**Background**

A hospital group runs its own laboratory machines and pays for their repairs. Its smaller laboratories need a benchtop fluorescent immunoassay analyzer for small batches and urgent samples. About 500 a year are needed. The test kit exists already. Each test uses one foil-sealed strip and one coated tip, which serves as pipette and reaction surface.

**Goals**

- Run twelve tests as two groups of six, each group loaded and started independently.
- Bring strips and tips from 20 to 37 °C within 30 minutes and hold them there.
- Move up to 400 µl between any wells of a strip, within 5 µl, with no carry-over between tests.
- Read each strip's bar code, and its last well in fluorescence (370 nm in, 450 nm out), checked against a fixed reference.
- Show results, and print them on 112 mm thermal paper.
- Let staff remove the spilt contents of six strips, and renew worn liquid-handling seals, with the machine on its bench and its electrics covered.
- Give room to lay out twelve strips before loading.

**Constraints**

- Strip: 150 x 16 mm, flange 1.2 mm thick, ten wells at 11.5 mm pitch, 18.5 mm deep. The last well is a clear cuvette 8 mm wide, holding 300 µl.
- Tip: 76 mm long, shank 6.8 mm, head 9 mm across and 6 mm high.
- At most 650 mm wide and 620 mm deep. It stands under a cupboard 650 mm above the bench, paper loading included.
- At most 50 kg, for two people to lift.
- 230 V mains, 150 W, IEC 60320 C14 inlet; two 9-pin and one 25-pin D-sub sockets.
- Rooms of 15 to 30 °C.
- Opening a cover over moving parts stops that group's motors.

The designer's answer:

**What the test kit asks of the machine**

The tip is already a pipette, so the machine only has to move air above it. Each group needs three motions: strips under tips, tips into wells, and air in and out. The cuvettes must then reach an optical reader.

The hardest load is six tips piercing six foils at once. The tightest height is at the well floor. The foil lies at z 148 and the floor inside at 148 − 18.5 + 0.8 = 130.3.

**Layout: move the strips, share the reader**

| Choice | Taken | Alternative, and why it loses |
|---|---|---|
| Liquid | Air piston per tip | Washed needles need tubing, wash and waste bottles, and can carry sample over |
| Air supply | Six pistons on one crossbar | One cylinder with a manifold: a leaking tip upsets all six |
| Grouping | Two sections 163 mm apart, 311 mm over their side plates | Twelve abreast would take 268 mm, but both groups would have to start together |
| Strip travel | Tray moves, about 1 kg | A travelling tower moves about 2 kg before its column is counted, and the cuvettes must still reach the reader |
| Reader | One head crossing both sections | Two heads need two lamps and two references that can disagree |

The tray brings every well under the tips, then runs on to the reader, 160 mm from its loading position. The reader crosses 263 mm of cuvettes, and its glass reference stands 70 mm further on. Mains inlet, supply and main board stand behind a partition. Console and printer fill the right-hand side.

**Getting six tips to the same depth**

Tips hang in a heated block on a sprung yoke. The tower above carries the pump.

- The first 28 mm of tower travel closes six silicone seals on the tips.
- Two pushers, reaching 52 mm below the tower plate, then meet the yoke and take it down 25 mm. Depth therefore doesn't depend on how many tips are loaded.
- Tip ends go from z 156 to 131, which is 0.7 mm over the well floor.

The two yoke springs give 47 N at the top. Less 7 N of yoke weight, that is 40 N against at most 24 N from six seals, so the seals close before the yoke moves.

At full depth the springs give 79 N, or 72 N net. Of the tower's 150 N, 78 N remains for the foils, 13 N per tip. That load and up to 24 N through the seals stand 74 mm before the rods, and the pushers with the other 48 N stand 45 mm before them: 102 x 0.074 + 48 x 0.045 = 9.7 N m. Two ball bushes 55 mm long take it. With half that length as the lever between their balls, that is 9.7 / (2 x 0.0275) = 176 N at each end, against a 588 N rating for a central load. Whether 13 N pierces the kit's foil must be measured; if not, the tower needs more thrust.

For loading, a slotted fork in the door tilts the block 39° as the door opens 40°. With the door shut the slots stand upright and let the block descend.

**Drives**

Screw torque is force x lead / (2π x efficiency). The motor figures are at standstill and fall with speed; the makers' curves must still cover the towers' and pistons' 600 rpm.

| Axis | Rated force | Drive | Torque needed | Motor |
|---|---|---|---|---|
| Tray | 45 N | 8 mm lead, efficiency 0.6 | 0.10 N m | 0.42 N m |
| Tower | 150 N | 2 mm lead, 0.3 | 0.16 N m | 0.42 N m |
| Pistons | 100 N | 1 mm lead, 0.18 | 0.09 N m | 0.26 N m |
| Reader | 20 N | belt, 6.4 mm radius | 0.13 N m | 0.42 N m |

The tower's short lead holds it without a brake. The tray's 8 mm lead can be pushed back while its drivers are off, so it homes again after loading. Trays, towers, pistons and reader count steps from optical home switches.

A 5 mm piston moves 19.6 µl per millimetre, so 400 µl takes 20.4 mm of the 26 mm above its zero. A full step is 0.005 mm, or 0.1 µl.

The reader's 10 mm rods are 435 mm long. With 0.9 kg at mid-span they sag 9 x 425³ / (48 x 205,000 x 2 x 491) = 0.07 mm.

**Heat and light**

The tray is about 0.6 kg of aluminium. Its 20 W mat needs 0.6 x 900 x 17 / 20 = 460 s from 20 to 37 °C, before losses. The tip block has its own 15 W mat. The last well stands 2 mm behind the tray and the tips hang 30 mm below the block; their warming must be worked out, and heated guards added if they lag. A thin stainless saddle carries the tray and slows heat flow to the carriage.

In the cuvette 300 µl stands 300 / (6.4 x 8.4) = 5.6 mm deep, and the beam passes 2.7 mm over the floor. One machined block holds lamp optics, beam splitter and detector optics. A baffle keeps daylight from an open door off the reader.

**Spills and wear**

Six strips filled to the brim hold about 81 ml. In each section a pan under the strips' whole way holds 180 ml. With two screws out, the apron slides off its studs and the pan draws out level.

The pump body is screwed on from below and is meant to come out through the tip door for new O-rings. Its way past catch bar and tilted block has yet to be drawn. Each tray cover lifts off after two screws.

**Pieces and processes at 500 machines a year**

| Pieces | Material | Process, and what it asks |
|---|---|---|
| Side frames, partition, brackets | Galvanised steel, mostly 1.5 and 2 mm | Laser and bend; clinch nuts carry threads |
| Apron, fascia, top, rear panel | Steel DC01, 1.5 mm | Laser, bend, powder coat; edges brushed round before bending |
| Cheeks, trims, console | ABS V0 | Injection moulding; 1° draft on outer faces |
| Tray covers | Polycarbonate | Injection moulding; pivot holes drilled |
| Base, section side plates | Aluminium 6061-T6, 6 mm | Laser; precise holes made in a jig |
| Tower plates, yokes, blocks | Aluminium 6061-T6 | Milling; anodised |
| Trays | Aluminium 6063-T6 | Extrusion gives the six undercut channels; sawn and reamed |
| Pan holders, saddles | Stainless 304 | Laser and bend |
| Drip pans | ABS | Thermoforming; 5° draft |
| Pump bodies | Acetal | Milling; cylinders reamed |
| Pistons, guide posts | Stainless 303; 100Cr6 | Turning, grinding |

One moulded shell would need a tool for a part 575 x 550 x 450 mm. Bent steel covers between two moulded cheeks, each 22.5 mm deep over its screw bosses, keep the tools shallow.

Motors, rods, bushes, belt, optics, heaters, sensors, display, printer, code reader and 24 V supply are bought.

**Cables that follow the axes**

There are no hoses. Cable loops between the frame and a moving axis are clipped at both ends. Tray and reader loops roll at about 29 mm radius, and the tip block's at 18 mm. Inlet and supply both stand on the partition, so no mains wire goes to a removable cover. Rear panel and top cover have their own earth leads.

**Order of assembly**

1. Build the pump, yoke and tray drive as units.
2. Fix them to a section's left plate, then close it with the right plate.
3. Dowel both sections to the base; add the reader's carriage on its rods and the wired partition.
4. Add fluorometer, console, frames and printer, then the covers.
5. Fit tray covers, pans and apron, and set the rack on top, behind its two studs.

**Check against the brief**

| Target | Verdict |
|---|---|
| Two independent groups of six | Met; they take turns at the reader |
| 37 °C within 30 min | To be tested; tray 8 min before losses |
| 400 µl, within 5 µl | Volume met; accuracy to be tested |
| No carry-over | Only the tip is meant to touch liquid; to be tested |
| Bar code, fluorescence, reference | Provided; reading quality to be tested |
| Display, 112 mm printout | Met: 320 x 240 dots, 112 mm roll |
| Spill and seals | Pan volume met, 180 ml against 81 ml; wiping out the tray's channels and changing seals through the door to be tested. Mains parts stay covered, but low-voltage wiring lies open behind the apron: to be guarded, or agreed with the buyer |
| Room for twelve strips | Met: twelve grooves in a loose rack on top; the strips stand about 8 mm proud of them |
| Width, depth | Met: 575 of 650 and 550 of 620 mm |
| Height under cupboard | Met: under 470 mm with the rack in use, 547 mm as the printer lid swings open, of 650 mm |
| Mass | To be weighed; specified at 40 kg |
| 150 W | Not shown yet. All branches at once would take about 6.4 A x 24 V = 154 W before the supply's own losses. Of a section's 2.4 A, 1.5 A goes to its heaters, 0.2 A to its board and 0.7 A to its motors. The controller never runs a section's heaters and motors together, so the most is 6.4 − 2 x 0.7 = 5.0 A, or 120 W. With a supply of 85% efficiency that is 141 W from the mains, 9 W under the limit on estimated currents; if it draws more, the sections' heaters must take turns. The draw, and the hold at 37 °C while the heaters pause, are to be tested |
| Inlet and sockets | Met: C14, two 9-pin, one 25-pin |
| 15 to 30 °C rooms | To be tested: 150 W into the fan's free flow of 64 m³/h warms the air 7 K, and more behind its filter; the heaters cannot cool. When trays and blocks are too warm, the heaters' 2 x 35 = 70 W are off, and the other 154 − 70 = 84 W warm the air about 4 K, from 30 to 34 °C; the supply's losses and the filter add to that, and half the flow would make it 8 K, past 37 °C. The fan's stream runs behind the partition, but trays, blocks and their motors stand before it, so the air there must be measured in a room at 30 °C; if it nears 37 °C, that space needs its own fan |
| Covers stop motors | Provided in hardware for tip doors, tray covers and apron, to be tested. The apron lays both groups' drives open, so it has a reed switch in each section, about 6 mm from its magnet and in series with the tray cover's; taking the apron off stops both groups' motors. The printer lid needs none: the paper feed under it belongs to neither group, and its 0.08 N m at most is 0.08 / 0.024 = 3 N at the rim of its open thumb wheel. No cover stops the reader, which serves both groups; if a hand can reach it with the apron off, its board's bridged cover socket must be wired in |

Weak spots that stay open:

- The door sensor stands 1.1 mm from the door lip and has a range of 1.5 mm. The gap's tolerances must be summed, or a longer-range sensor chosen.
- No axis has an encoder, so a lost step shows only at the next homing. Homing within each test, or encoders, must be settled before release.
- There is no emergency stop button. Whether the buyer wants one is still to be asked.
- The tips' 0.7 mm over the well floor depends on dowelled joints and on the strips themselves. The yoke's rubber stops lie another 0.7 mm down, so they don't keep the tips off the floor after a lost step. The chain must be added up, and the stops raised to suit.

Another is dealt with: with nothing before it on the sloping top, a knock could send the rack off the front with its strips. Two studs in the top cover therefore catch its front edge. They stand 8.5 mm high and the edge lies 2 mm over the cover, so the rack has to rise 6.5 mm to pass them, and it still lifts off.

design.py (build123d, millimetres) builds the pieces and their assembly, and ends with product, the parts list, where each made piece names the folder of its shop programs. Its other words: bodies: what moves as one, the first standing still; joins: how the copies of a body hold; joints: a tree, each at 0 in the pose drawn; stops: copies that meet at the end of a range; loops: pins that close a linkage; couples: gears, screws, belts and cables; followers: pushed along until they touch; springs: their two ends; cables: drawn only; order: each copy with the way it comes from, and how far; show: about six seconds of the product at work; yearly: how many are made in a year; spec: the ratings, loads, sizes and flows of such a product; drives: what moves each axis; tools: tool points with their payload. Part 1 of 5:

FILE: design.py
"""Benchtop fluorescent immunoassay analyzer: two sections of six tests, one scanner, console and printer."""

import math
from collections import defaultdict
from functools import cache

from build123d import *


UP, DOWN, RIGHT, LEFT, BACK, FRONT = (0, 0, 1), (0, 0, -1), (1, 0, 0), (-1, 0, 0), (0, 1, 0), (0, -1, 0)
SIDES = (-1, 1)
ON_FLOOR = (Align.CENTER, Align.CENTER, Align.MIN)
HANGING = (Align.CENTER, Align.CENTER, Align.MAX)


def facing(way, points):
    """Places whose z points out of the work, for holes and for what goes into them."""
    return [Plane(point, z_dir=way).location for point in points]


def from_sides(half, points):
    """The same (y, z) points on the left and the right face of something 2 x half wide."""
    return [at for side in SIDES for at in facing((side, 0, 0), [(side * half, y, z) for y, z in points])]


def square(x, y, pitch):
    return [(x + a * pitch / 2, y + b * pitch / 2) for a in SIDES for b in SIDES]


def corners(width, height):
    return [(a * width / 2, b * height / 2) for a in SIDES for b in SIDES]


def on(place, points, z=0):
    """Points in the plane of a place, as places."""
    place = place.location if isinstance(place, Plane) else place
    return [place * Pos(x, y, z) for x, y in points]


def raised(spots, by):
    return [at * Pos(0, 0, by) for at in spots]


def within(place, spots):
    return [place * at for at in spots]


def turned(y, z, angle):
    a = math.radians(angle)
    return y * math.cos(a) - z * math.sin(a), y * math.sin(a) + z * math.cos(a)


# Fasteners and fits
PITCH = {2.5: 0.45, 3: 0.5, 4: 0.7, 5: 0.8, 6: 1}
CLEAR = {2.5: 2.9, 3: 3.4, 4: 4.5, 5: 5.5, 6: 6.6}
SINK = {3: (6, 3.5)}  # counterbores for ISO 4762 heads: diameter, depth
LEAD_IN = 0.5
SLIP, TIGHT = 0.05, 0.02  # over a pin's diameter where it slips in or turns, under it where it is pressed in
SEAT_PLAY = 0.02  # over a rod or a ball bush
PIN_D, SMALL_PIN_D = 4, 3  # ISO 8734 pins that locate, pivot and stop
CLINCH_HOLE, CLINCH_NUT, CLINCH_SHANK = {3: 4.2, 4: 5.4}, {3: (6.3, 1.5), 4: (7.9, 2)}, 0.9  # self-clinching nuts carry every thread in thin sheet
STANDOFF_L, BOARD_T, STUD_D = 8, 1.6, 4
CLIP_T, CLIP_REACH, CLIP_THREAD = 1.2, 8, 6.7  # nylon P-clips: band, from the cable's side to the screw, depth of its thread
FRAME_T, SKIN_T = 2, 1.5  # steel sheet of the frame and of the covers
DRAFT, EDGE_R, ROOT_R = 1, 2.5, 1.2  # of the mouldings: degrees, outside edges, inside corners
SHUT_OFF = 3  # degrees, on edges along which a mould's halves shut on each other

# Envelope
WIDTH, DEPTH, HEIGHT = 575, 550, 450
NOSE_Y, TAIL_Y = -DEPTH / 2, DEPTH / 2
INNER = 267.5  # half the width between the cheeks
ROOF_ANGLE, ROOF_Y, ROOF_Z = 20, -90, 372  # the sloping top and its front edge
ROOF = Plane((0, ROOF_Y, ROOF_Z), x_dir=RIGHT, z_dir=(0, *turned(0, 1, ROOF_ANGLE)))
CREST_S = (HEIGHT - ROOF_Z) / math.sin(math.radians(ROOF_ANGLE))
FACE_Y = -146  # plane of the doors and trims
REAR_Y = 268  # outside of the rear panel
SECTION_X, CONSOLE_X = (-163, 0), 162
CHANNEL_PITCH, CHANNELS = 20, 6
CHANNEL_X = [(k - (CHANNELS - 1) / 2) * CHANNEL_PITCH for k in range(CHANNELS)]


def roof(s, n=0):
    """(y, z) of the point s up the sloping top and n above it."""
    y, z = turned(s, n, ROOF_ANGLE)
    return ROOF_Y + y, ROOF_Z + z


def roof_z(y, n=0):
    a = math.radians(ROOF_ANGLE)
    return ROOF_Z + (y - ROOF_Y) * math.tan(a) + n / math.cos(a)


# Base and frame
FOOT_D, FOOT_H, FOOT_SEAT = 38, 25, 7
BASE_T, BASE_FRONT, BASE_EDGE = 6, -222, 0.3  # hands lift the analyzer by the base's rim, which is chamfered on both sides
BASE_Z = FOOT_H + BASE_T
FRAME_X = 265  # outside of the side frames
FOOT_AT = [(side * 232, y) for side in SIDES for y in (-196, 240)]
FRAME_FLANGE, FRAME_FOOT_SPAN, FRAME_REAR_SPAN = 22, (-180, 100), (40, 432)
FRAME_FOOT_AT = [(254, y) for y in (-160, -40, 80)]
FRAME_WINDOW = [(25, 60), (175, 60), (175, 320), (25, 320)]
REAR_SCREW_AT = [(253, z) for z in (60, 240, 415)]
PARTITION_Y, PARTITION_TOP = 192, 400
PARTITION_SIDE_AT = [(PARTITION_Y + 13, z) for z in (55, 220, 370)]
PARTITION_FOOT_AT = [(x, PARTITION_Y + 13) for x in (-190, 0, 130)]

# Apron
APRON_TOP, APRON_ANGLE, APRON_RETURN, APRON_UNDER = (-269, 125.5), 22, 10, -200
APRON_HALF, APRON_SCREW_X, APRON_SCREW_Z = 267, 244, 74
APRON_STUD_AT, APRON_NOTCH = [(x, -210) for x in (-180, 0, 180)], FOOT_D + 4  # its lower flange slides on three studs and is notched round the front feet
APRON_STUD, APRON_SLOT_W = (5, 2, 4, 5, 9, 1.5), 6  # shoulder screws: shoulder, thread and head, each across and long
APRON_WAY = (0, *turned(-1, 0, APRON_ANGLE))


def apron(z, inward=0):
    """(y, z) on the apron's face, or on a plane so far behind it."""
    a = math.radians(APRON_ANGLE)
    return APRON_TOP[0] + (APRON_TOP[1] - z) * math.tan(a) + inward / math.cos(a), z


APRON_SPOTS = facing(APRON_WAY, [(side * APRON_SCREW_X, *apron(APRON_SCREW_Z)) for side in SIDES])
APRON_SENSOR_AT, APRON_MAGNET_AT = (-252, 131.5), (65.5, 118.5)  # in each section: (y, z) on its right side plate, and (x, z) inside the apron
APRON_MAGNET_SPOTS = facing(tuple(-v for v in APRON_WAY), [(x + APRON_MAGNET_AT[0], *apron(APRON_MAGNET_AT[1], SKIN_T)) for x in SECTION_X])

# Cheeks, trims, fascia and top cover
CHEEK_X, CHEEK_WALL, CHEEK_BOTTOM = INNER + 0.5, 3, 38
CHEEK_H = WIDTH / 2 - CHEEK_X
CHEEK_OUTLINE = [(NOSE_Y, 141), (-231, CHEEK_BOTTOM), (TAIL_Y, CHEEK_BOTTOM), (TAIL_Y, HEIGHT), roof(CREST_S), roof(-3), (-10, 145)]
CHEEK_SCREW_AT = [(-180, 80), (-10, 80), (238, 100), (238, 390), (0, 325)]
CHEEK_WELL_D, CHEEK_REACH = 10, CHEEK_X - FRAME_X
CHEEK_RIB_Y, CHEEK_RIB_Z, CHEEK_RIB = (60, 160), (180, 280), (1.7, 8)  # ribs: thickness, height
TRIM_W, TRIM_WALL = 22, INNER - FRAME_X
TRIM_TOP = 303.5
TRIM_FACE = [(FACE_Y, TRIM_TOP), (FACE_Y, 176), (-262, 167), (NOSE_Y, 141), (NOSE_Y, 133)]
TRIM_TAIL = [(-268, 126.5), (-255, 126.5), (-245, 112), (5, 112), (5, 230), (-30, TRIM_TOP)]  # lies under the cheek
TRIM_RIM, TRIM_BEYOND = [(FACE_Y, 320), *TRIM_FACE[1:-1], (NOSE_Y, 100)], [(30, 100), (30, 320)]  # the face, run on past its ends and closed behind the tail
TRIM_SCREW_AT = [(-200, 122), (-60, 122), (-15, 225)]
FASCIA_Y, FASCIA_BOTTOM, FASCIA_RETURN, FASCIA_REACH = -147, 305, 12, -42
FASCIA_SCREW_AT = [(-52, 318), (-60, 350)]
COVER_HALF = FRAME_X + SKIN_T
FASCIA_BROW = roof_z(FASCIA_Y, -SKIN_T)  # the top cover laps over the fascia like a shingle, so that what is spilt runs off outside
FASCIA_LAP, FASCIA_NOTCH = 12, (40, 6)  # the lap is cut back round the wheel well: width, depth
LAMP_Z, LAMP_D, LAMP_BEZEL_W, LAMP_BEZEL_T, LAMP_BEZEL_BOTTOM, LAMP_BEZEL_TOP_S = 340, 5, 11, 0.5, 330, -31
TOP_FLANGE, TOP_LIP = 22, 14
TOP_SCREW_AT = [roof(90, -13), roof(195, -13), (160, HEIGHT - 13), (245, HEIGHT - 13)]

# Rack on the top
RACK_X, RACK_S, RACK_W, RACK_L, RACK_WALL, RACK_FLANGE, RACK_FOOT = -114, 22, 344, 222, 2, 3, 2
RACK_AT = Pos(RACK_X, *roof(RACK_S, RACK_FOOT))
STAND_X, STAND_H = 86, 78
STAND_BASE, STAND_TOP = (74, 17, 197), (67.5, 27, 190)  # half width, front, back
GROOVE = [(7, 0), (5.5, -11), (3.2, -14), (2.2, -22)]  # half a groove: half width, depth
GROOVE_R, GROOVE_BLEND = 2, 3  # at its bottom, and between its flanks
RACK_ROOT_R, RACK_RIDGE_R = 1, 0.9  # inside corners: round the stands' feet and the grooves' ends, and in the hollows
GROOVE_END = 150
RACK_FOOT_AT = [(-120, 9), (120, 9), (0, 195)]
RACK_COVER, RACK_COVER_AT = (124, 140, 5), (99, 94)
RACK_TAB, RACK_TAB_X = (19, 4), 31  # two tabs of the cover hang in front of the stand: width, drop
RACK_RIB_T, RACK_RIB_Y = 1.3, 58  # across the cover, each side of its middle
RACK_STUD_L = 10  # from the top cover's inside
RACK_STUD_AT = [(RACK_X + side * 100, RACK_S - STUD_D / 2 - 0.5) for side in SIDES]  # they keep the rack from sliding off the front

# Printer; s runs up the sloping top, n stands on it
PRINTER_X, LID_W, LID_S, LID_CREASE_S, LID_DROP, LID_FLANGE = 175.5, 150, (94, 214), 106, 7, 16
LID_OPENING_S, LID_PIVOT, LID_PIVOT_HOLE, LID_OPEN = (90, 216), (205, -7), 4.2, 115
LID_NOTCH_W, LID_NOTCH_S = 30, 118  # for a finger, under the paper
WELL_AT, WELL_SIZE, WELL_DEPTH, WELL_WALL = (245, 48), (16, 72), 13, 1.5
WELL_ROOT_R = 0.8  # inside corners, at its floor and under its flange
WHEEL_X, WHEEL_AT, WHEEL_D, WHEEL_W = 241.5, (45, -30), 48, 5
PAPER_X, PAPER_W, PAPER_T, ROLL_AT, ROLL_D = 169, 112, 0.2, (122, -36), 46
CRADLE_N, CRADLE_S, CRADLE_HALF = -64, (15, 212), 73
CRADLE_SCREW_AT = [(s, -45) for s in (50, 120, 190)]
CRADLE_SPACER = FRAME_X - FRAME_T - PRINTER_X - CRADLE_HALF + SKIN_T
PROP_X, PROP_SPAN, PROP_SCREW_AT = PRINTER_X - CRADLE_HALF, (-20, 24), [(s, -45) for s in (40, 140)]  # the post under the cradle's left wall
PROP_FOOT_L, PROP_FOOT_AT = 24, [(PROP_X + 14, y) for y in (-10, 14)]
PRINTER_SCREW_AT = [(x, s) for x in (118, 220) for s in (28, 160)]

# Console; s runs up its face
CONSOLE_ANGLE, CONSOLE_W, CONSOLE_L, CONSOLE_WALL = 53, 157, 206, 3
CONSOLE = Plane((CONSOLE_X, NOSE_Y, 138), x_dir=RIGHT, z_dir=(0, *turned(0, 1, CONSOLE_ANGLE)))
CONSOLE_BACK_Y, CONSOLE_FOOT, CONSOLE_DEPTH = -138, (-269.5, 127), 108
WINDOW_AT, WINDOW, WINDOW_BEVEL = (-4.5, 144), (112, 88), 3
KEY_D, SOFT_KEY_D, KEY_GAP, KEY_PROUD, OVERLAY_T = 13, 11, 0.3, 1, 0.5
KEY_PITCH, KEY_LEFT, KEY_TOP = 17, -54, 75.5
ROUND_KEY_AT = [(KEY_LEFT + column * KEY_PITCH, KEY_TOP - row * KEY_PITCH) for row, columns in enumerate([(0, 1, 2, 3), (0, 1, 2), (0, 1, 2), (1,)]) for column in columns]
ENTER_KEY_AT = (KEY_LEFT + 3 * KEY_PITCH, KEY_TOP - 1.5 * KEY_PITCH)
SOFT_KEY_AT = [(64, 112 + 16 * k) for k in range(5)]
ARROWS_AT, ARROW_SWITCH_R = (44, 39), 15
SQUARE_KEY_AT = [(ARROWS_AT[0] + 20.5 * k, KEY_TOP) for k in (-1, 0, 1)]
ARROW = [(8.5, -6), (14.5, -6), (14.5, -9.5), (24, 0), (14.5, 9.5), (14.5, 6), (8.5, 6)]
SWITCH_AT = [*ROUND_KEY_AT, ENTER_KEY_AT, *SOFT_KEY_AT, *SQUARE_KEY_AT, *[(ARROWS_AT[0] + x, ARROWS_AT[1] + y) for x, y in (turned(ARROW_SWITCH_R, 0, 90 * k) for k in range(4))]]
MAT_LIFT, MAT_T, MAT_SLEEVE = 2, 0.8, (6.3, 8.4)  # the keymat's web stands 0.4 over the switches, on sleeves round the bosses
KEY_BOARD_OUTLINE = [(-66, 13), (73, 13), (73, 193), (56.5, 193), (56.5, 90), (-66, 90)]
KEY_BOSS_AT, KEY_BOSS_H = [(-57, 23), (10, 21), (11, 64), (66, 21), (64.5, 96), (64.5, 188), (-28.5, 85.5)], 7
DISPLAY_BOSS_AT, DISPLAY_BOSS_H = [(WINDOW_AT[0] + x, WINDOW_AT[1] + y) for x, y in corners(100, 93)], 7
CONSOLE_POST_AT, CONSOLE_PLATE_N = [(side * 35, s) for s in (8, 198) for side in SIDES], -28
CONSOLE_PLATE_W, CONSOLE_PLATE_S, CONSOLE_LEG_Y, CONSOLE_STRUT_S, CONSOLE_FOOT_L = 120, (-6, 207), -205, 184, 24
BOSS, POST = (6, 2.3), (7.6, 3.3)  # outside and pilot, for tapping screws of 2.9 and 4.2
POST_CORE = (4.6, 16)  # each post is cored from the front, under the overlay


def console(s, n=0):
    """(y, z) of the point s up the console's face and n above it."""
    y, z = turned(s, n, CONSOLE_ANGLE)
    return CONSOLE.origin.Y + y, CONSOLE.origin.Z + z


CONSOLE_STRUT_Y = console(CONSOLE_STRUT_S, CONSOLE_PLATE_N - FRAME_T)[0]
CONSOLE_FOOT_AT = [[(side * 40, y + 15) for side in SIDES] for y in (CONSOLE_LEG_Y, CONSOLE_STRUT_Y)]

# Tip door, sill and tray cover
DOOR_W, DOOR_T, DOOR_PIVOT, DOOR_OPEN = 160, 1.2, (-136, 184), 40
DOOR_FACE = [(-156, 310), (FACE_Y, 293), (FACE_Y, 176), (-157, 171.5)]
DOOR_FLANGE, DOOR_FLANGE_Z, DOOR_LIP_Z = 14, 8, -5.5  # side flanges; heights from the pivot
FORK_HALF, FORK_WEB_Z, FORK_SPAN_Z, FORK_BACK, FORK_SLOT_W = 66.7, 8, (-6, 31), 39, 4.5  # from the door's pivot
DOOR_BUSH = (PIN_D, 5.5, 4, 9.5, 0.75)  # bore, outside, length, flange and its thickness
DOOR_STOP = tuple(a + b for a, b in zip(DOOR_PIVOT, turned(FORK_BACK - 4, FORK_SPAN_Z[1] + PIN_D / 2, DOOR_OPEN)))
SILL_Z, SILL_SPAN, SILL_TAB = 168, (-171, -158), 48
SILL_SCREW_AT, SILL_SPACER_L = [(-164.5, z) for z in (126, 138)], 4.5
HOOD_W, HOOD_WALL, HOOD_PIVOT, HOOD_OPEN, HOOD_SHOULDER_R = 157, 2.5, (-181, 160), 110.8, 9  # open, the cover leans on the sill
HOOD_PIN_D, HOOD_PIN_L, HOOD_PIN_HEAD, HOOD_RING = 5, 6, (9, 1), (5, 1.8)  # headed sleeves, screwed on from inside; an O-ring under each head brakes the cover
HOOD_SENSOR_AT, HOOD_MAGNET_AT, HOOD_LEAD_HOLE = (-225, 156), (63, -232), ((-199, 141), 12)
HOOD_TOP, HOOD_BACK = 166.5, -174
HOOD_FACE = [(HOOD_BACK, HOOD_TOP), (-262, HOOD_TOP), (NOSE_Y + 0.5, 139), (NOSE_Y, 131)]
HOOD_SKIRT = [(-235, 131), (-190, 154), (HOOD_BACK + 5, 154)]  # lower edge of its side walls

# NEMA 17 stepper motors and their Tr8 nuts
MOTOR_SIDE, MOTOR_HOLES, MOTOR_PILOT, MOTOR_L, PUMP_MOTOR_L, MOTOR_CAPS = 42.3, 31, 22, 40, 34, (8, 9)
SCREW_D, TRAY_SCREW_L, TOWER_SCREW_L, PUMP_SCREW_L = 8, 200, 100, 60
TRAY_LEAD, TOWER_LEAD, PUMP_LEAD = 8, 2, 1
NUT_D, NUT_FLANGE_T, NUT_BARREL = 22, 3.5, 10.2
MOTOR_HOLE_AT, NUT_HOLE_AT = square(0, 0, MOTOR_HOLES), [turned(8, 0, 90 * k) for k in range(4)]

# Guides, stops and home switches
ROD_D, TRAY_ROD_D, RING_T = 10, 8, 6
PLAIN_BUSH_D, PLAIN_BUSH_L, PLAIN_BUSH_FLANGE = 10, 7.5, 1
PUMP_BUSH_D, PUMP_BUSH_L, PUMP_BUSH_DROP = 15, 24, 1  # ball bushes that stand a little out under the crossbar
BALL_BUSH_D, BALL_BUSH_LONG, BALL_BUSH_SHORT, BALL_BUSH_FLANGE = 19, 55, 29, (30, 6)
BALL_BUSH_HOLE_AT, BALL_BUSH_SEAT = square(0, 0, 20.5), 2
SENSOR_HOLE_AT, SENSOR_BASE = [(-9.5, 0), (9.5, 0)], 3
FLAG, FLAG_HOLE_AT, FLAG_ROOT, FLAG_THREAD = (32, 8, 1), [(5, 0), (13, 0)], 31, 6

# Section frame
SECTION_HALF, SIDE_T, PLATE_T = 68, 6, 10
SIDE_OUT = SECTION_HALF + SIDE_T
SILL_HALF = SIDE_OUT + SILL_SPACER_L
FRONT_PLATE_Y, FRONT_PLATE_H, MOTOR_PLATE_Y, MOTOR_PLATE_H = -177, 78, 78, 85
END_SCREW_Z, END_PIN_Z, END_FOOT_X, END_DOWEL_X = (15, 65), 40, 50, 25  # over the base
CATCH_AT, CATCH_T, CATCH_H, MAGNET_X, MAGNET = (FACE_Y + DOOR_T + 6, 282), 12, 20, 40, (6, 2)
CATCH_SCREW_AT, DOOR_SENSOR_HOLE_AT = [(1, -5), (1, 5)], [(-8, 0), (8, 0)]
DOOR_SENSOR_Y = -0.6  # on the catch bar; its face stands 1.1 from the door's lip
BAFFLE_Y, BAFFLE_SPAN, BAFFLE_FLANGE, BAFFLE_LIP = 18, (168, 322), 16, 31  # the lip lies on the tower's foot
BAFFLE_GROMMET_AT = [(30, 188), (-34, 188)]
BAFFLE_SCREW_AT = [(BAFFLE_Y + 9, z) for z in (200, 300)]
AXIS_BOARD, AXIS_BOARD_Z = (120, 110), 260
AXIS_BOARD_HOLE_AT = corners(110, 100)
HOLDER_T, HOLDER_HALF, HOLDER_SPAN, HOLDER_LIP, HOLDER_TAB = 1, 81, (-255, 72), 8, (40, 18)  # the tab on the front plate: half width, drop
HOLDER_Z, HOLDER_SCREW_AT = BASE_Z + FRONT_PLATE_H, [(side * 20, 97) for side in SIDES]
RAIL_X, RAIL_SPAN, RAIL_H = (46, 61.5), (-164, 62), 6  # the holder's two angle rails, between the saddle's legs
HOLDER_PIN_AT, HOLDER_PIN_PROUD = [(side * x, HOLDER_Z + z) for x, z in ((30, -PIN_D / 2), (61.2, HOLDER_T / 2)) for side in SIDES], 8  # under and beside its far end
PAN_Z, PAN_H, PAN_WALL, PAN_DRAFT, PAN_R = HOLDER_Z + HOLDER_T, 6.1, 1.5, 5, (8, 2)  # radii: of its corners, and inside at its floor
PAN_EDGE = [(67.3, -261), (67.3, -176), (59.5, -168), (59.5, 71.5)]  # half its rim: wide between the side plates, narrow between the rails
HOLDER_WALL = [(-250, HOLDER_Z + 3), (-187, HOLDER_Z + 3), (-187, 162), (-191, 162), (-198, 152), (-262, 137), (APRON_TOP[0], 137), (APRON_TOP[0], 127), (-250, 127)]
SIDE_OUTLINE = [
    (FRONT_PLATE_Y - PLATE_T / 2, BASE_Z), (MOTOR_PLATE_Y + PLATE_T / 2, BASE_Z), (MOTOR_PLATE_Y + PLATE_T / 2, BASE_Z + MOTOR_PLATE_H),
    (BAFFLE_Y + BAFFLE_FLANGE, BASE_Z + MOTOR_PLATE_H), (BAFFLE_Y + BAFFLE_FLANGE, 340), (-66, 340),  # behind and over the tower
    roof(FASCIA_LAP, -2 * SKIN_T), roof(-14, -2 * SKIN_T), (-102, 309),  # horn under the lap of fascia and top cover
    (-120, 296), (-144, 296), (-144, 268), (-136, 260),  # nose for the catch bar
    (-136, 196), (-143, 189), (-143, 180), (-133, 174),  # ear for the door's pivot
    (-133, 146), (-183, 146), (-175.7, HOOD_PIVOT[1] + 3.5), (-200, HOOD_PIVOT[1] + 3.5),  # ear for the tray cover's pivot
    (-204, HOOD_TOP - HOOD_WALL), (-250, HOOD_TOP - HOOD_WALL), (-256, 150), (-256, 118), (FRONT_PLATE_Y - PLATE_T / 2, 118),  # arm on which the tray cover rests
]
SIDE_WINDOWS = [((-37, 74), (170, 52)), ((-18, 232), (56, 104))]  # middle, size

# Tray and test strips
TRAY_RANGE, TRAY_ROD_X, TRAY_ROD_Z = (-5, 166), 42, 92
TRAY_ROD_L = MOTOR_PLATE_Y - FRONT_PLATE_Y + PLATE_T
CARRIAGE, CARRIAGE_Y, CARRIAGE_Z, CARRIAGE_RAIL, CARRIAGE_WEB = (108, 60, 26), -130, 78, 24, 16
TRAY_W, TRAY_L, TRAY_H, TRAY_FLOOR, TRAY_FRONT, TRAY_Z = 126, 132, 28, 4, -240, 122
CHANNEL_W, SLOT_W, SLOT_H, LIP_T, LIP_GAP, SLOT_FLARE = 12.6, 16.6, 2, 2, 10, 1.3  # a strip's wells don't pass between the lips
SADDLE_Z, SADDLE_SPAN, SADDLE_TOP, SADDLE_EAR = CARRIAGE_Z + CARRIAGE[2], (-160, -108), 137, (-211, 125)  # its ears reach forward to the first well: end, lower edge
SADDLE_SCREW_AT = [(x, y) for x in (CHANNEL_X[0], CHANNEL_X[-1]) for y in (-141, -117)]
TRAY_PIN_AT, TRAY_SCREW_AT = [[(y, 131) for y in pair] for pair in ((-205, -114), (-195, -124))]  # the dowels set the wells' height within 0.04
DRIVER_HOLE = 8  # in each side plate, for a key and a punch; the tray's dowels are driven on into its outer channels
TRAY_FLAG_Y, TRAY_SENSOR_Y, TRAY_HEATER, TRAY_HEATER_Y = -150, -152, (110, 120), -174
PROBE_D, PROBE_L, TRAY_PROBE_Z, BLOCK_PROBE_X = 3, 20, 131, 20  # thermistor probes, bonded into the metal between two channels
LEAF_T, LEAF_W, LEAF_Y, LEAF_FREE = 0.3, 10, -235, 4  # bent so many degrees further than it sits: 3 N
LEAF = [(-4, 0), (6, 0), (23.3, 4.7), (27.5, 1.9)]  # underside of a strip spring, from its screw; the crest clicks up in front of the first well
STRIP_L, STRIP_W, STRIP_T, WELL_PITCH, WELLS, WELL_H = 150, 16, 1.2, 11.5, 10, 18.5
WELL_W, CUVETTE_W, WELL_L, STRIP_WALL = 11, 8, 10, 0.8  # 300 ul stand 5.6 deep in the cuvette; the beam passes 2.7 over its floor
CUVETTE_Y, FOIL_Z = -101, TRAY_Z + TRAY_H - LIP_T

# Tower, tip block and pump; y counts from the line of the tips
TIP_Y, TIP_L, TIP_HEAD = -100, 76, (9, 6)
TIP_DIP, OVERRUN = 25, 0.7  # the tips' working stroke; the rubber stops lie so much deeper, sunk in the tower's foot
YOKE_RANGE, PUMP_RANGE = (-TIP_DIP - OVERRUN, 0), (-1, 26)
ROD_X, ROD_Y, TOWER_ROD_L = 44, 74, 180
FOOT_Z, FOOT_SIZE, FOOT_SCREW_Y = 156, (32, 12), 9
HEAD_Z, HEAD_W, HEAD_SCREW_Y = FOOT_Z + TOWER_ROD_L - PLATE_T, 44, 14
YOKE_Z, YOKE_HALF, YOKE_SPAN, YOKE_WINDOW = 212, 61, (12, 92), 40
ARM_T, ARM_END = 3, 63
ARM_PIN_AT, ARM_SCREW_AT = [[(y, PLATE_T / 2) for y in pair] for pair in ((17, 57), (27, 47))]  # the dowels set the block's height within 0.06
ARM_OUTLINE = [(ARM_END, PLATE_T), (-26, PLATE_T), (-26, -10), (-12, -25), (0, -25), (14, -4), (ARM_END, -4)]
BLOCK, BLOCK_Z, TIP_HOLE = (121.6, 24, 40), 186, 7
BLOCK_PIVOT, LINK_R, LINK_END, BLOCK_HEATER = (-7, 194), 18, 67.5, (110, 24)  # a link pin over each pivot runs in the door's fork
FORK_SLOT_Y, BLOCK_PIVOT_H = TIP_Y + BLOCK_PIVOT[0] - DOOR_PIVOT[0], BLOCK_PIVOT[1] - DOOR_PIVOT[1]
TILT_OPEN = round(DOOR_OPEN - math.degrees(math.asin((FORK_SLOT_Y - turned(FORK_SLOT_Y, BLOCK_PIVOT_H, -DOOR_OPEN)[0]) / LINK_R)), 1)
SPRING_WIRE, SPRING_D, SPRING_COILS, SPRING_FREE = 1.6, 24, 8, 85  # a pair gives 47 to 79 N; the yoke weighs 7 N, and six seals take 24 N at most
SPRING_X, SPRING_Y, SPRING_SEAT, FOOT_FRONT = 34, 38, 2, 24  # as near the tips as their tilt allows, to spare the yoke's bushes
SPRING_Z = FOOT_Z + FOOT_SIZE[1] - SPRING_SEAT
SPRING_L = YOKE_Z + SPRING_SEAT - SPRING_Z
YOKE_BOLT = (6, 55, 5, 9.5, 10, 4.5)  # shoulder screws through the springs: shoulder, thread and head, each across and long
TOWER_Z, TOWER_HALF, TOWER_SPAN, TOWER_TAIL = 302, 65, (-12, 92), (50, 100)
PUMP_Y, POST_X, POST_Y, POST_D, POST_L = 34, 28, 15, 8, 63
PUMP_BODY, PUMP_SCREW_X, PUMP_PIN_X = (120, 24, 38), (-40, 0, 40), (-20, 20)
PISTON_D, PISTON_L, PISTON_NECK, PUMP_BORE, PUMP_BORE_DEPTH, PUMP_PORT = 5, 43.5, 3.5, 5.2, 33, 1.5
O_RING, O_RING_POCKET = (4.8, 1.5), (7.4, 2)
SEAL_D, SEAL_H, SEAL_POCKET, SEAL_BORE = 9, 8, 3, 7
SEAL_LIP, SEAL_CONE, SEAL_STROKE = (3.6, 0.6), (8, 2.2), 1  # the lip's mouth and land; the cone's root and height. It seals from 0.3 to 1.7 of stroke, with 1 to 4 N
PUSHER_D, PUSHER_SPIGOT, PUSHER_SEAT, PUSHER_AT = 8, (6, 7), 8, [(side * 52, 29) for side in SIDES]  # they take the yoke down once the seals have made their stroke
PUSHER_L = PUMP_BODY[2] - SEAL_POCKET + SEAL_H - SEAL_STROKE + BLOCK_Z + BLOCK[2] + TIP_HEAD[1] - YOKE_Z - PLATE_T  # from the shoulder, within 0.05
TOWER_SEALED = YOKE_Z + PLATE_T + PUSHER_L - TOWER_Z  # the seals are shut and the tips still up: here they carry liquid from well to well
TOWER_RANGE = (TOWER_SEALED + YOKE_RANGE[0], 2)
CROSSBAR_Z, CROSSBAR_T, CROSSBAR_HALF, CROSSBAR_SPAN, CROSSBAR_LOBE = 314, 15, 56, (-7, 29), 14
PUMP_FLAG_Z, PUMP_SENSOR_X, SENSOR_LEAD_HOLE = 321, 60, ((44, 47), 10)
POST_CLIP_Z = CROSSBAR_Z - PUMP_BUSH_DROP + PUMP_BUSH_L + PUMP_RANGE[1]

# Scanner
SCAN_HOME_X, SCAN_RANGE, SCAN_Y, SCAN_ROD_Z = 120, (-338, 3), 147, (58, 102)
SCAN_END_X, SCAN_END_SPAN, SCAN_END_H, SCAN_END_FOOT_Y, SCAN_DOWEL_Y = (-257, 168), (-32, 15), 85, (-22, 6), -8
SCAN_ROD_L = SCAN_END_X[1] - SCAN_END_X[0] + PLATE_T
SLED, SLED_Z, SCAN_FLAG = (56, 30, 78), 43, (4, 80)
OPTIC_W, OPTIC_FRONT, OPTIC_H, OPTIC_Z = 40, 72, 39, SLED_Z + SLED[2]
OPTIC_L = SCAN_Y + SLED[1] / 2 - OPTIC_FRONT
OPTIC_SCREW_AT, OPTIC_PIN_AT = corners(28, 20), [(-14, 0), (14, 0)]  # about the carriage's middle
BEAM_Z, BEAM_D, CUBE, CUBE_Y, CUBE_RELIEF = 12, 10, 15, 39, 3.2  # from the block's front lower edge; the cutter's radius in the corners of the cube's pocket
SMALL_LENS, BACK_FOCUS, FILTER_T, LENS_PLAY = (12, 1.6, 4), 17.3, 3, 0.1  # lens: diameter, edge, middle
OBJECTIVE_DEPTH, DETECTOR_DEPTH, LENS_RING_L, ARC_H = 6, 20, 4, 10  # the arc burns so far over the lamp's flange, in the condenser's focus
LAMP_DEPTH = BACK_FOCUS - ARC_H + SMALL_LENS[2] + FILTER_T
LAMP_FLANGE, LAMP_HOLE_AT = (40, 4), square(0, 0, 32)
DIODE_D, DIODE_H = 8.2, 4.2
READER_AT, READER_TILT, READER, READER_HOLE_AT = (-5, 4, 67), 45, (36, 20, 12), [(-14, 0), (14, 0)]  # 57 from the foil; its field of 44 degrees takes in 77 of a strip's label
READER_FLANGE, READER_BRACKET_AT = (46.5, 22), [(CUBE_Y + side * 16, BEAM_Z) for side in SIDES]
PREAMP, PREAMP_Z, PREAMP_HOLE_AT, INSULATOR_T = (68, 40), 20, [(0, 2), (0, 15)], 2
PULLEY_X, IDLER_X, PULLEY_Z, PULLEY_TEETH, BELT_PITCH, BELT_W, BELT_Y = 184, -246, 84, 20, 2, 6, 177.5
PULLEY_R, BELT_BACK, BELT_LAND, BELT_TOOTH = PULLEY_TEETH * BELT_PITCH / (2 * math.pi), 0.38, 0.25, 0.7
CLAMP_Z, CLAMP_W, CLAMP_HOLE_AT, CLAMP_SCREW_AT = PULLEY_Z + PULLEY_R + BELT_BACK, 22, [(0, -6), (0, 6)], [(-6, 78), (6, 78)]
READ_Y = 59  # the objective's focus: cuvettes and standard stand here to be read
STANDARD, STANDARD_FOOT_AT = (12, 10, 18), [(-8, -16), (8, -16)]
STANDARD_Y = READ_Y - STANDARD[1] / 2
SHELF_Z, SHELF_X, SHELF_FRONT, SHELF_LEG, SHELF_LEG_X = 100, (-256, 210), 166, 13, [(-240, -22), (14, 162)]
SHELF_SCREW_AT = [(x, SHELF_Z + 8) for x in (-215, -29, 154)]

# Electrics on the partition and the rear panel, as (x, z)
SUPPLY, SUPPLY_AT, SUPPLY_HOLE_AT = (159, 97, 30), (-115, 155), corners(117, 77)
MAIN_BOARD, MAIN_BOARD_AT, MAIN_BOARD_HOLE_AT = (180, 120), (-60, 320), [*corners(170, 110), (0, -55), (0, 55)]
SCAN_BOARD_AT = (85, 150)
EARTH_AT, REAR_EARTH_AT, TOP_EARTH_AT = [(-230, 130), (-230, 380)], (-205, 400), (-230, 235)  # studs; the top cover's as (x, y)
GROMMET_AT, GROMMET_HOLE, GROMMET_BORE = [(-163, 232), (0, 232), (-5, 110), (90, 250), (170, 290), (225, 60)], 25, 19
FAN, FAN_AT, FAN_HOLE_AT, FILTER = (80, 25), (-115, 155), square(0, 0, 71.5), (84, 6)
INLET_AT, INLET_CUT, INLET_FLANGE = (-125, 70), (27.5, 47.5), (31, 51.5)  # IEC 60320 C14 with switch and fuse
INLET_Y, INLET_BRACKET, INLET_FOOT = REAR_Y - SKIN_T - 0.5, (92, 66), 18  # the bracket's face stands just inside the rear panel
INLET_SCREW_AT = [(side * (INLET_BRACKET[0] / 2 + 10), 0) for side in SIDES]
TAB_ROOT, TAB_ANGLE = 6, 45  # push-on earth tabs 6.3 x 0.8, IEC 61210
D_SUB = {9: (25, 19.5), 25: (47, 41.5)}  # IEC 60807-3: screw pitch, cut-out
SERIAL_AT, PARALLEL_AT = [(130, 350), (180, 350)], (155, 315)
VENT, VENT_PITCH, VENT_AT = (4, 50), 10, [(130, 140), (130, 200)]

# Keyed sockets on the boards, from each board's middle, the key board's as (x, s) on the console
AXIS_SOCKET = {
    "bus": (0, -28), "motor 1": (-42, -47), "heater 1": (-26, -47), "home 1": (-11, -47), "motor 3": (4, -47), "heater 2": (20, -47), "home 3": (35, -47),
    "door": (-42, 47), "lamp": (-28, 47), "cover": (-15, 47), "motor 2": (0, 47), "home 2": (35, 47),
}
MAIN_SOCKET = {
    "section A": (70, -46), "supply": (46, -46), "head": (20, -46), "printer power": (-16, -46), "section B": (-42, -46), "scanner": (-68, -46),
    "keys": (-74, -24), "display": (-74, -6), "printer": (-74, 12), "serial 1": (-70, 48), "serial 2": (-54, 48), "parallel": (-26, 48),
}
PREAMP_SOCKET, KEY_SOCKET = {"lamp": (-24, 14), "reader": (24, 14), "monitor": (-24, -14), "bus": (19, -14)}, (20, 55)
SOCKET_H, HEATER_WATTS = 7, (20, 15)
HEAD_LINES, KEY_LINES = ["+24V_HEAD", "GND", "+5V", "SDA", "SCL", "FLASH", "READER", "GATE", "CLEAR", "GND"], ["+5V", "GND", "KEY_LOAD", "SCK", "KEY_DATA"]


# Where the pieces of a section stand, and the hole patterns that two pieces share
END_SIDE_SPOTS, END_PIN_SPOTS = from_sides(SECTION_HALF, [(0, z) for z in END_SCREW_Z]), from_sides(SECTION_HALF, [(0, END_PIN_Z)])
END_FOOT_SPOTS, END_DOWEL_SPOTS = facing(DOWN, [(side * END_FOOT_X, 0, 0) for side in SIDES]), facing(DOWN, [(END_DOWEL_X, 0, 0)])
END_ROD_SPOTS = facing(BACK, [(side * TRAY_ROD_X, PLATE_T / 2, TRAY_ROD_Z - BASE_Z) for side in SIDES])
HOLDER_SPOTS, HOLDER_PIN_SPOTS = [facing(FRONT, [(x, -PLATE_T / 2, z - BASE_Z) for x, z in points]) for points in (HOLDER_SCREW_AT, HOLDER_PIN_AT)]
TRAY_MOTOR_FACE = Plane((0, PLATE_T / 2, TRAY_ROD_Z - BASE_Z), x_dir=UP, z_dir=FRONT).location
TRAY_NUT_FACE = Plane((0, CARRIAGE[1] / 2, TRAY_ROD_Z - CARRIAGE_Z), x_dir=RIGHT, z_dir=BACK).location
TRAY_BUSH_SPOTS = [at for end in SIDES for at in facing((0, end, 0), [(side * TRAY_ROD_X, end * CARRIAGE[1] / 2, TRAY_ROD_Z - CARRIAGE_Z) for side in SIDES])]
TRAY_FLAG_FACE = Plane((-FLAG_ROOT, TRAY_FLAG_Y - CARRIAGE_Y, 0), x_dir=LEFT, z_dir=DOWN).location
TRAY_SENSOR_FACE = Plane((-SECTION_HALF, TRAY_SENSOR_Y, CARRIAGE_Z - FLAG[2] / 2), x_dir=UP, z_dir=RIGHT).location
TRAY_SPOTS, TRAY_PIN_SPOTS = [from_sides(TRAY_W / 2, [(y - TRAY_FRONT, z - TRAY_Z) for y, z in points]) for points in (TRAY_SCREW_AT, TRAY_PIN_AT)]
TRAY_PROBE_FACE, BLOCK_PROBE_FACE = facing(BACK, [(0, TRAY_L, TRAY_PROBE_Z - TRAY_Z)])[0], facing(DOWN, [(BLOCK_PROBE_X, 0, 0)])[0]
LEAF_SPOTS = [Pos(x, LEAF_Y - TRAY_FRONT, TRAY_FLOOR) for x in CHANNEL_X]
ROD_AT = [(side * ROD_X, ROD_Y) for side in SIDES]
PUMP_MOTOR_FACE = Plane((0, PUMP_Y, 0), x_dir=LEFT, z_dir=UP).location
TOWER_MOTOR_FACE = Plane((0, 0, PLATE_T), x_dir=RIGHT, z_dir=DOWN).location
TOWER_NUT_FACE, PUMP_NUT_FACE = Pos(0, ROD_Y, PLATE_T), Pos(0, PUMP_Y, CROSSBAR_T)
TOWER_FLAG_FACE = Plane((-FLAG_ROOT, TOWER_TAIL[1], PLATE_T / 2), x_dir=LEFT, z_dir=BACK).location
TOWER_SENSOR_FACE = Plane((-SECTION_HALF, TIP_Y + TOWER_TAIL[1] + FLAG[2] / 2, TOWER_Z + PLATE_T / 2), x_dir=BACK, z_dir=RIGHT).location
PUMP_FLAG_FACE = Plane((FLAG_ROOT, CROSSBAR_SPAN[1], PUMP_FLAG_Z - CROSSBAR_Z), x_dir=RIGHT, z_dir=BACK).location
PUMP_SENSOR_FACE = Plane((PUMP_SENSOR_X, CROSSBAR_SPAN[1] + FLAG[2] / 2, PLATE_T), x_dir=BACK, z_dir=UP).location
POST_AT = [(side * POST_X, POST_Y) for side in SIDES]
BLOCK_PIVOT_SPOTS, BLOCK_LINK_SPOTS = [from_sides(BLOCK[0] / 2, [(BLOCK_PIVOT[0], BLOCK_PIVOT[1] - BLOCK_Z + r)]) for r in (0, LINK_R)]
PUSHER_SPOTS = facing(DOWN, [(x, y, 0) for x, y in PUSHER_AT])
HOOD_SENSOR_FACE = Plane((SECTION_HALF, *HOOD_SENSOR_AT), x_dir=BACK, z_dir=LEFT).location
APRON_SENSOR_FACE = Plane((SECTION_HALF, *APRON_SENSOR_AT), x_dir=UP, z_dir=LEFT).location
HOOD_SCREW_SPOTS = [at * Rot(180, 0, 0) for at in from_sides(SECTION_HALF, [HOOD_PIVOT])]
DOOR_SENSOR_FACE = Pos(0, DOOR_SENSOR_Y, CATCH_H / 2)
MAGNET_SPOTS = facing(FRONT, [(side * MAGNET_X, -CATCH_T / 2, 0) for side in SIDES])
SECTION_BOARD_FACE = Plane((0, BAFFLE_Y, AXIS_BOARD_Z), x_dir=LEFT, z_dir=BACK).location
TRAY_CLIP_FACE = Plane((35, -5, 0), x_dir=RIGHT, z_dir=DOWN).location
SIDE_CLIP_FACE = Plane((SECTION_HALF, -52, 44), x_dir=UP, z_dir=LEFT).location
YOKE_CLIP_FACE = Plane((9.5, 82, 0), x_dir=RIGHT, z_dir=DOWN).location
TOWER_CLIP_FACE = Plane((24.5, TOWER_TAIL[1], PLATE_T / 2), x_dir=LEFT, z_dir=BACK).location
BAFFLE_CLIP_FACES = {cable: Plane((x, BAFFLE_Y, z), x_dir=RIGHT, z_dir=FRONT).location for cable, x, z in ((3, 41.5, 216), (7, -22.5, 290))}
DRIVE_SCREW_AT = [(y, BASE_Z + z) for y in (FRONT_PLATE_Y, MOTOR_PLATE_Y) for z in END_SCREW_Z]
COLUMN_SCREW_AT = [(TIP_Y + ROD_Y + side * y, z) for y, z in ((FOOT_SCREW_Y, FOOT_Z + FOOT_SIZE[1] / 2), (HEAD_SCREW_Y, HEAD_Z + PLATE_T / 2)) for side in SIDES]
BAR_SCREW_AT = [(CATCH_AT[0] + y, CATCH_AT[1] + z) for y, z in CATCH_SCREW_AT]
SIDE_SCREW_AT = DRIVE_SCREW_AT + COLUMN_SCREW_AT + BAR_SCREW_AT
SIDE_DOWEL_AT = [(FRONT_PLATE_Y, BASE_Z + END_PIN_Z), (MOTOR_PLATE_Y, BASE_Z + END_PIN_Z), (TIP_Y + ROD_Y, FOOT_Z + FOOT_SIZE[1] / 2), (TIP_Y + ROD_Y, HEAD_Z + PLATE_T / 2)]
SIDE_SENSOR_AT = [(at.position.Y, at.position.Z) for at in on(TRAY_SENSOR_FACE, SENSOR_HOLE_AT) + on(TOWER_SENSOR_FACE, SENSOR_HOLE_AT) + on(HOOD_SENSOR_FACE, DOOR_SENSOR_HOLE_AT) + on(APRON_SENSOR_FACE, DOOR_SENSOR_HOLE_AT)]

# The same for the scanner and the electrics
SCAN_END_FOOT_SPOTS = facing(DOWN, [(0, y, 0) for y in SCAN_END_FOOT_Y])
SCAN_SET_SPOTS = facing(BACK, [(0, SCAN_END_SPAN[1], z - BASE_Z) for z in SCAN_ROD_Z])
SCAN_SENSOR_FACE = Plane((-PLATE_T / 2, -SLED[1] / 2 - FLAG[2] / 2, SCAN_FLAG[1] - BASE_Z), x_dir=BACK, z_dir=LEFT).location
SCAN_FLAG_FACE = Plane((SCAN_FLAG[0], -SLED[1] / 2, SCAN_FLAG[1] - SLED_Z), x_dir=RIGHT, z_dir=FRONT).location
SLED_BUSH_SPOTS = facing(RIGHT, [(SLED[0] / 2, 0, z - SLED_Z) for z in SCAN_ROD_Z])
SLED_CLAMP_SPOTS = facing(BACK, [(x, SLED[1] / 2, z - SLED_Z) for x, z in CLAMP_SCREW_AT])
OPTIC_SEAT = Pos(0, SCAN_Y - OPTIC_FRONT, 0)
OBJECTIVE_FACE, DETECTOR_FACE = facing(FRONT, [(0, 0, BEAM_Z)])[0], facing(BACK, [(0, OPTIC_L, BEAM_Z)])[0]
LAMP_FACE, MONITOR_FACE = Pos(0, CUBE_Y, OPTIC_H), facing(DOWN, [(0, CUBE_Y, 0)])[0]
CUBE_FACE = Plane.YZ.offset(OPTIC_W / 2)
READER_FACE = Plane(READER_AT, x_dir=RIGHT, z_dir=(0, *turned(0, 1, -READER_TILT))).location
INSULATOR_FACE = Plane((0, OPTIC_L, PREAMP_Z), x_dir=LEFT, z_dir=BACK).location
PREAMP_FACE = INSULATOR_FACE * Pos(0, 0, INSULATOR_T)
OPTIC_CLIP_FACE = Plane((0, 65.5, OPTIC_H), x_dir=FRONT, z_dir=UP).location
SHELF_CLIP_FACE = Plane((25, 181.5, SHELF_Z + SKIN_T), x_dir=BACK, z_dir=UP).location
SHELF_SPOTS = facing(BACK, [(x, PARTITION_Y, z) for x, z in SHELF_SCREW_AT])
SCAN_MOTOR_FACE = Plane((PULLEY_X, PARTITION_Y + FRAME_T, PULLEY_Z), x_dir=LEFT, z_dir=FRONT).location


def rearward(at, y):
    """The place at (x, z) on a face that looks to the back."""
    return Plane((at[0], y, at[1]), x_dir=LEFT, z_dir=BACK).location


SUPPLY_FACE, INLET_SEAT = rearward(SUPPLY_AT, PARTITION_Y + FRAME_T), rearward(INLET_AT, PARTITION_Y + FRAME_T)
MAIN_BOARD_FACE, SCAN_BOARD_FACE = rearward(MAIN_BOARD_AT, PARTITION_Y), rearward(SCAN_BOARD_AT, PARTITION_Y)
EARTH_FACES = [Plane((x, PARTITION_Y, z), x_dir=UP, z_dir=BACK).location for x, z in EARTH_AT]
REAR_EARTH_FACE = Plane((REAR_EARTH_AT[0], REAR_Y, REAR_EARTH_AT[1]), x_dir=DOWN, z_dir=FRONT).location
TOP_EARTH_FACE = Plane((*TOP_EARTH_AT, HEIGHT), x_dir=RIGHT, z_dir=DOWN).location
COVER_SCREW_AT = CHEEK_SCREW_AT + TRIM_SCREW_AT + FASCIA_SCREW_AT + TOP_SCREW_AT
PORTS = [*[(9, rearward(at, REAR_Y)) for at in SERIAL_AT], (25, rearward(PARALLEL_AT, REAR_Y))]
PORT_SCREW_SPOTS = [at * Pos(side * D_SUB[pins][0] / 2, 0) for pins, at in PORTS for side in SIDES]


# Features
def bore(spots, d, depth):
    with Locations(*spots):
        Cylinder(d / 2, depth, align=HANGING, mode=Mode.SUBTRACT)


def seat(spots, d, depth):
    """A bore with a lead-in, for what is pressed or slid into it."""
    bore(spots, d, depth)
    with Locations(*spots):
        Cone(d / 2, d / 2 + LEAD_IN, LEAD_IN, align=HANGING, mode=Mode.SUBTRACT)


def tapped(spots, size, depth):
    """A blind thread; its core hole runs three pitches deeper."""
    bore(spots, size, depth)
    bore(spots, size - PITCH[size], depth + 3 * PITCH[size])


def sunk(spots, size, depth):
    """A clearance hole with a counterbore for a cap screw."""
    bore(spots, CLEAR[size], depth)
    bore(spots, *SINK[size])


def motor_seat(face):
    """NEMA 17 pilot bore and screw holes through a plate."""
    seat([face * Rot(180, 0, 0)], MOTOR_PILOT + 0.1, PLATE_T)
    sunk(on(face, MOTOR_HOLE_AT, PLATE_T), 3, PLATE_T)


def nut_seat(face, through):
    seat([face], NUT_BARREL + 0.2, through)
    tapped(on(face, NUT_HOLE_AT), 3, 7.5)


def shifted(points, by, closed=True):
    """An outline moved to the left of its way: inward, if it runs anticlockwise."""
    points = [Vector(p) for p in points]
    ways = [(b - a).normalized() for a, b in zip(points, points[1:] + points[:closed])]
    lefts = [Vector(-way.Y, way.X) for way in ways]
    pairs = zip([lefts[-1 if closed else 0], *lefts], lefts if closed else [*lefts, lefts[-1]])
    return [tuple(p + (a + b) * (by / (1 + a.dot(b))))[:2] for p, (a, b) in zip(points, pairs)]


def turns_left(a, b, c):
    return (Vector(b) - Vector(a)).cross(Vector(c) - Vector(b)).Z > 0


def outline(points, plane=Plane.XY, radius=0, notch=0):
    """radius rounds the corners; notch, if given, the re-entrant ones of an anticlockwise outline."""
    with BuildSketch(plane) as shape:
        Polygon(*points, align=None)
        if notch:
            for a, b, c in zip(points[-1:] + points, points, points[1:] + points):
                fillet(shape.vertices().sort_by_distance((*b, 0))[0], radius if turns_left(a, b, c) else notch)
        elif radius:
            fillet(shape.vertices(), radius)
    return shape.sketch


def bent(points, t, plane=Plane.YZ, radius=None):
    """Section of a bent sheet. One face follows the points and the metal lies to their left; the inside radius is t, if none is given."""
    other, radius = shifted(points, t, closed=False), radius or t
    with BuildSketch(plane) as section:
        Polygon(*points, *other[::-1], align=None)
        for a, b, c, twin in zip(points, points[1:], points[2:], other[1:]):
            left = turns_left(a, b, c)
            for corner, r in ((b, radius + t * left), (twin, radius + t * (not left))):
                fillet(section.vertices().sort_by_distance((*corner, 0))[0], r)
    return section.sketch

def flange(face, a, b, width, t):
    """A square flange with its bend reliefs, on the edge a-b of a sheet that lies under face and left of a-b."""
    start, run = face.from_local_coords(a), face.from_local_coords(b) - face.from_local_coords(a)
    across, root = Plane(start, x_dir=face.z_dir.cross(run), z_dir=run), 2.5 * t
    extrude(outline([(-t, t), (-t, -t), (root, -t), (root, t)], across.offset(-t)), amount=run.length + 2 * t, mode=Mode.SUBTRACT)
    extrude(bent([(root, 0), (0, 0), (0, -width)], t, across), amount=run.length)


def drafted(points, bottom, top, angle=DRAFT, radius=0, edge=0, notch=0):
    """A prism on an anticlockwise outline at the bottom that narrows towards the top. edge rounds its top."""
    lean = abs(top - bottom) * math.tan(math.radians(angle))
    with BuildPart() as prism:
        loft([outline(shifted(points, by), Plane.XY.offset(z), radius and radius - by, notch and notch + by) for z, by in ((bottom, 0), (top, lean))], ruled=True)
        if edge:
            fillet(prism.edges().filter_by_position(Axis.Z, top - 0.01, top + 0.01), edge)
    return prism.part


def rectangle(width, height, x=0, y=0):
    return [(x - width / 2, y - height / 2), (x + width / 2, y - height / 2), (x + width / 2, y + height / 2), (x - width / 2, y + height / 2)]


def other_hand(part, about):
    with BuildPart() as twin:
        add(part)
        mirror(about=about, mode=Mode.REPLACE)
    return twin.part


# Base and frame
def base_plate_blank():
    with BuildPart() as base:
        extrude(outline(rectangle(2 * FRAME_X, REAR_Y - BASE_FRONT, 0, (REAR_Y + BASE_FRONT) / 2), radius=3), amount=BASE_T)
    return base.part


def make_base_plate():
    """Origin: under the analyzer's middle."""
    top = Pos(0, 0, BASE_T)
    ends = [(x, y) for x in SECTION_X for y in (FRONT_PLATE_Y, MOTOR_PLATE_Y)]
    with BuildPart() as base:
        add(base_plate_blank())
        chamfer(base.faces().filter_by(Plane.XY).edges(), BASE_EDGE)
        bore(on(top, FOOT_AT), 6, BASE_T)
        bore(on(top, [(x + side * END_FOOT_X, y) for x, y in ends for side in SIDES]), CLEAR[5], BASE_T)
        bore(on(top, [(x, SCAN_Y + y) for x in SCAN_END_X for y in SCAN_END_FOOT_Y]), CLEAR[5], BASE_T)
        bore(on(top, [(CONSOLE_X + x, y) for foot in CONSOLE_FOOT_AT for x, y in foot] + PROP_FOOT_AT), CLEAR[4], BASE_T)
        seat(on(top, [(x + END_DOWEL_X, y) for x, y in ends] + [(x, SCAN_Y + SCAN_DOWEL_Y) for x in SCAN_END_X]), PIN_D - TIGHT, BASE_T)
        bore(on(top, [(side * x, y) for x, y in FRAME_FOOT_AT for side in SIDES] + PARTITION_FOOT_AT + APRON_STUD_AT), 4, BASE_T)
        bore(on(top * Pos(SCAN_HOME_X, STANDARD_Y), STANDARD_FOOT_AT), 4, BASE_T)
    return base.part


def make_right_frame():
    """Origin: on its outer face."""
    back, low, high = REAR_Y - SKIN_T, apron(BASE_Z, SKIN_T), apron(112, SKIN_T)
    shape = [low, (back, BASE_Z), (back, HEIGHT - 4), (roof(CREST_S, -4)[0], HEIGHT - 4), (-133, roof_z(-133, -4)), (-133, 160), (-240, 132), high]
    with BuildPart() as frame:
        extrude(outline(shape, Plane.YZ), amount=-FRAME_T)
        extrude(outline(FRAME_WINDOW, Plane.YZ, 12), amount=-FRAME_T, mode=Mode.SUBTRACT)
        flange(Plane.YZ, *[(y, BASE_Z) for y in FRAME_FOOT_SPAN], FRAME_FLANGE, FRAME_T)
        flange(Plane.YZ, *[(back, z) for z in FRAME_REAR_SPAN], FRAME_FLANGE, FRAME_T)
        flange(Plane.YZ, apron(APRON_SCREW_Z + 22, SKIN_T), apron(APRON_SCREW_Z - 22, SKIN_T), 30, FRAME_T)
        bore(on(Plane.YZ, COVER_SCREW_AT), CLINCH_HOLE[4], FRAME_T)
        bore(on(Plane.YZ, PARTITION_SIDE_AT), CLEAR[4], FRAME_T)
        bore(on(Plane.YZ, [roof(*at) for at in CRADLE_SCREW_AT]), CLEAR[3], FRAME_T)
        bore(facing(DOWN, [(x - FRAME_X, y, BASE_Z) for x, y in FRAME_FOOT_AT]), CLEAR[4], FRAME_T)
        bore(facing(BACK, [(x - FRAME_X, back, z) for x, z in REAR_SCREW_AT]), CLINCH_HOLE[4], FRAME_T)
        bore(raised([Pos(-FRAME_X, 0, 0) * APRON_SPOTS[1]], -SKIN_T), CLINCH_HOLE[3], FRAME_T)
    return frame.part


def make_left_frame():
    return other_hand(make_right_frame(), Plane.YZ)


def make_partition():
    """Carries the scanner's drive and all the electrics. Origin: on its front face."""
    half, face, near = FRAME_X - FRAME_T, Plane.XZ, Pos(0, -PARTITION_Y, 0)
    with BuildPart() as wall:
        with BuildSketch(face):
            Polygon((-half, BASE_Z), (half, BASE_Z), (half, PARTITION_TOP), (-half, PARTITION_TOP), align=None)
            with Locations(*GROMMET_AT):
                Circle(GROMMET_HOLE / 2, mode=Mode.SUBTRACT)
            with Locations((IDLER_X, PULLEY_Z)):  # the idler slides here to tighten the belt
                SlotCenterToCenter(6, CLEAR[5], mode=Mode.SUBTRACT)
            with Locations((-205, 330)), GridLocations(VENT_PITCH, 0, 7, 1):
                SlotOverall(VENT[1], VENT[0], rotation=90, mode=Mode.SUBTRACT)
        extrude(amount=-FRAME_T)
        flange(face, (-half + 60, BASE_Z), (half - 60, BASE_Z), FRAME_FLANGE, FRAME_T)
        flange(face, (half, BASE_Z + 10), (half, PARTITION_TOP - 10), FRAME_FLANGE, FRAME_T)
        flange(face, (-half, PARTITION_TOP - 10), (-half, BASE_Z + 10), FRAME_FLANGE, FRAME_T)
        bore(within(near, from_sides(half, PARTITION_SIDE_AT)), CLINCH_HOLE[4], FRAME_T)
        bore(within(near, facing(DOWN, [(x, y, BASE_Z) for x, y in PARTITION_FOOT_AT])), CLEAR[4], FRAME_T)
        bore(on(face, [(PULLEY_X, PULLEY_Z)]), MOTOR_PILOT + 0.2, FRAME_T)
        bore(on(near * SCAN_MOTOR_FACE, MOTOR_HOLE_AT, FRAME_T) + on(near * SUPPLY_FACE, SUPPLY_HOLE_AT) + on(face, SHELF_SCREW_AT), CLEAR[3], FRAME_T)
        bore(on(near * MAIN_BOARD_FACE, MAIN_BOARD_HOLE_AT, FRAME_T) + on(near * SCAN_BOARD_FACE, AXIS_BOARD_HOLE_AT, FRAME_T), CLINCH_HOLE[3], FRAME_T)
        bore(on(near * INLET_SEAT, INLET_SCREW_AT), CLINCH_HOLE[4], FRAME_T)
        bore(on(face, EARTH_AT), STUD_D, FRAME_T)
    return wall.part
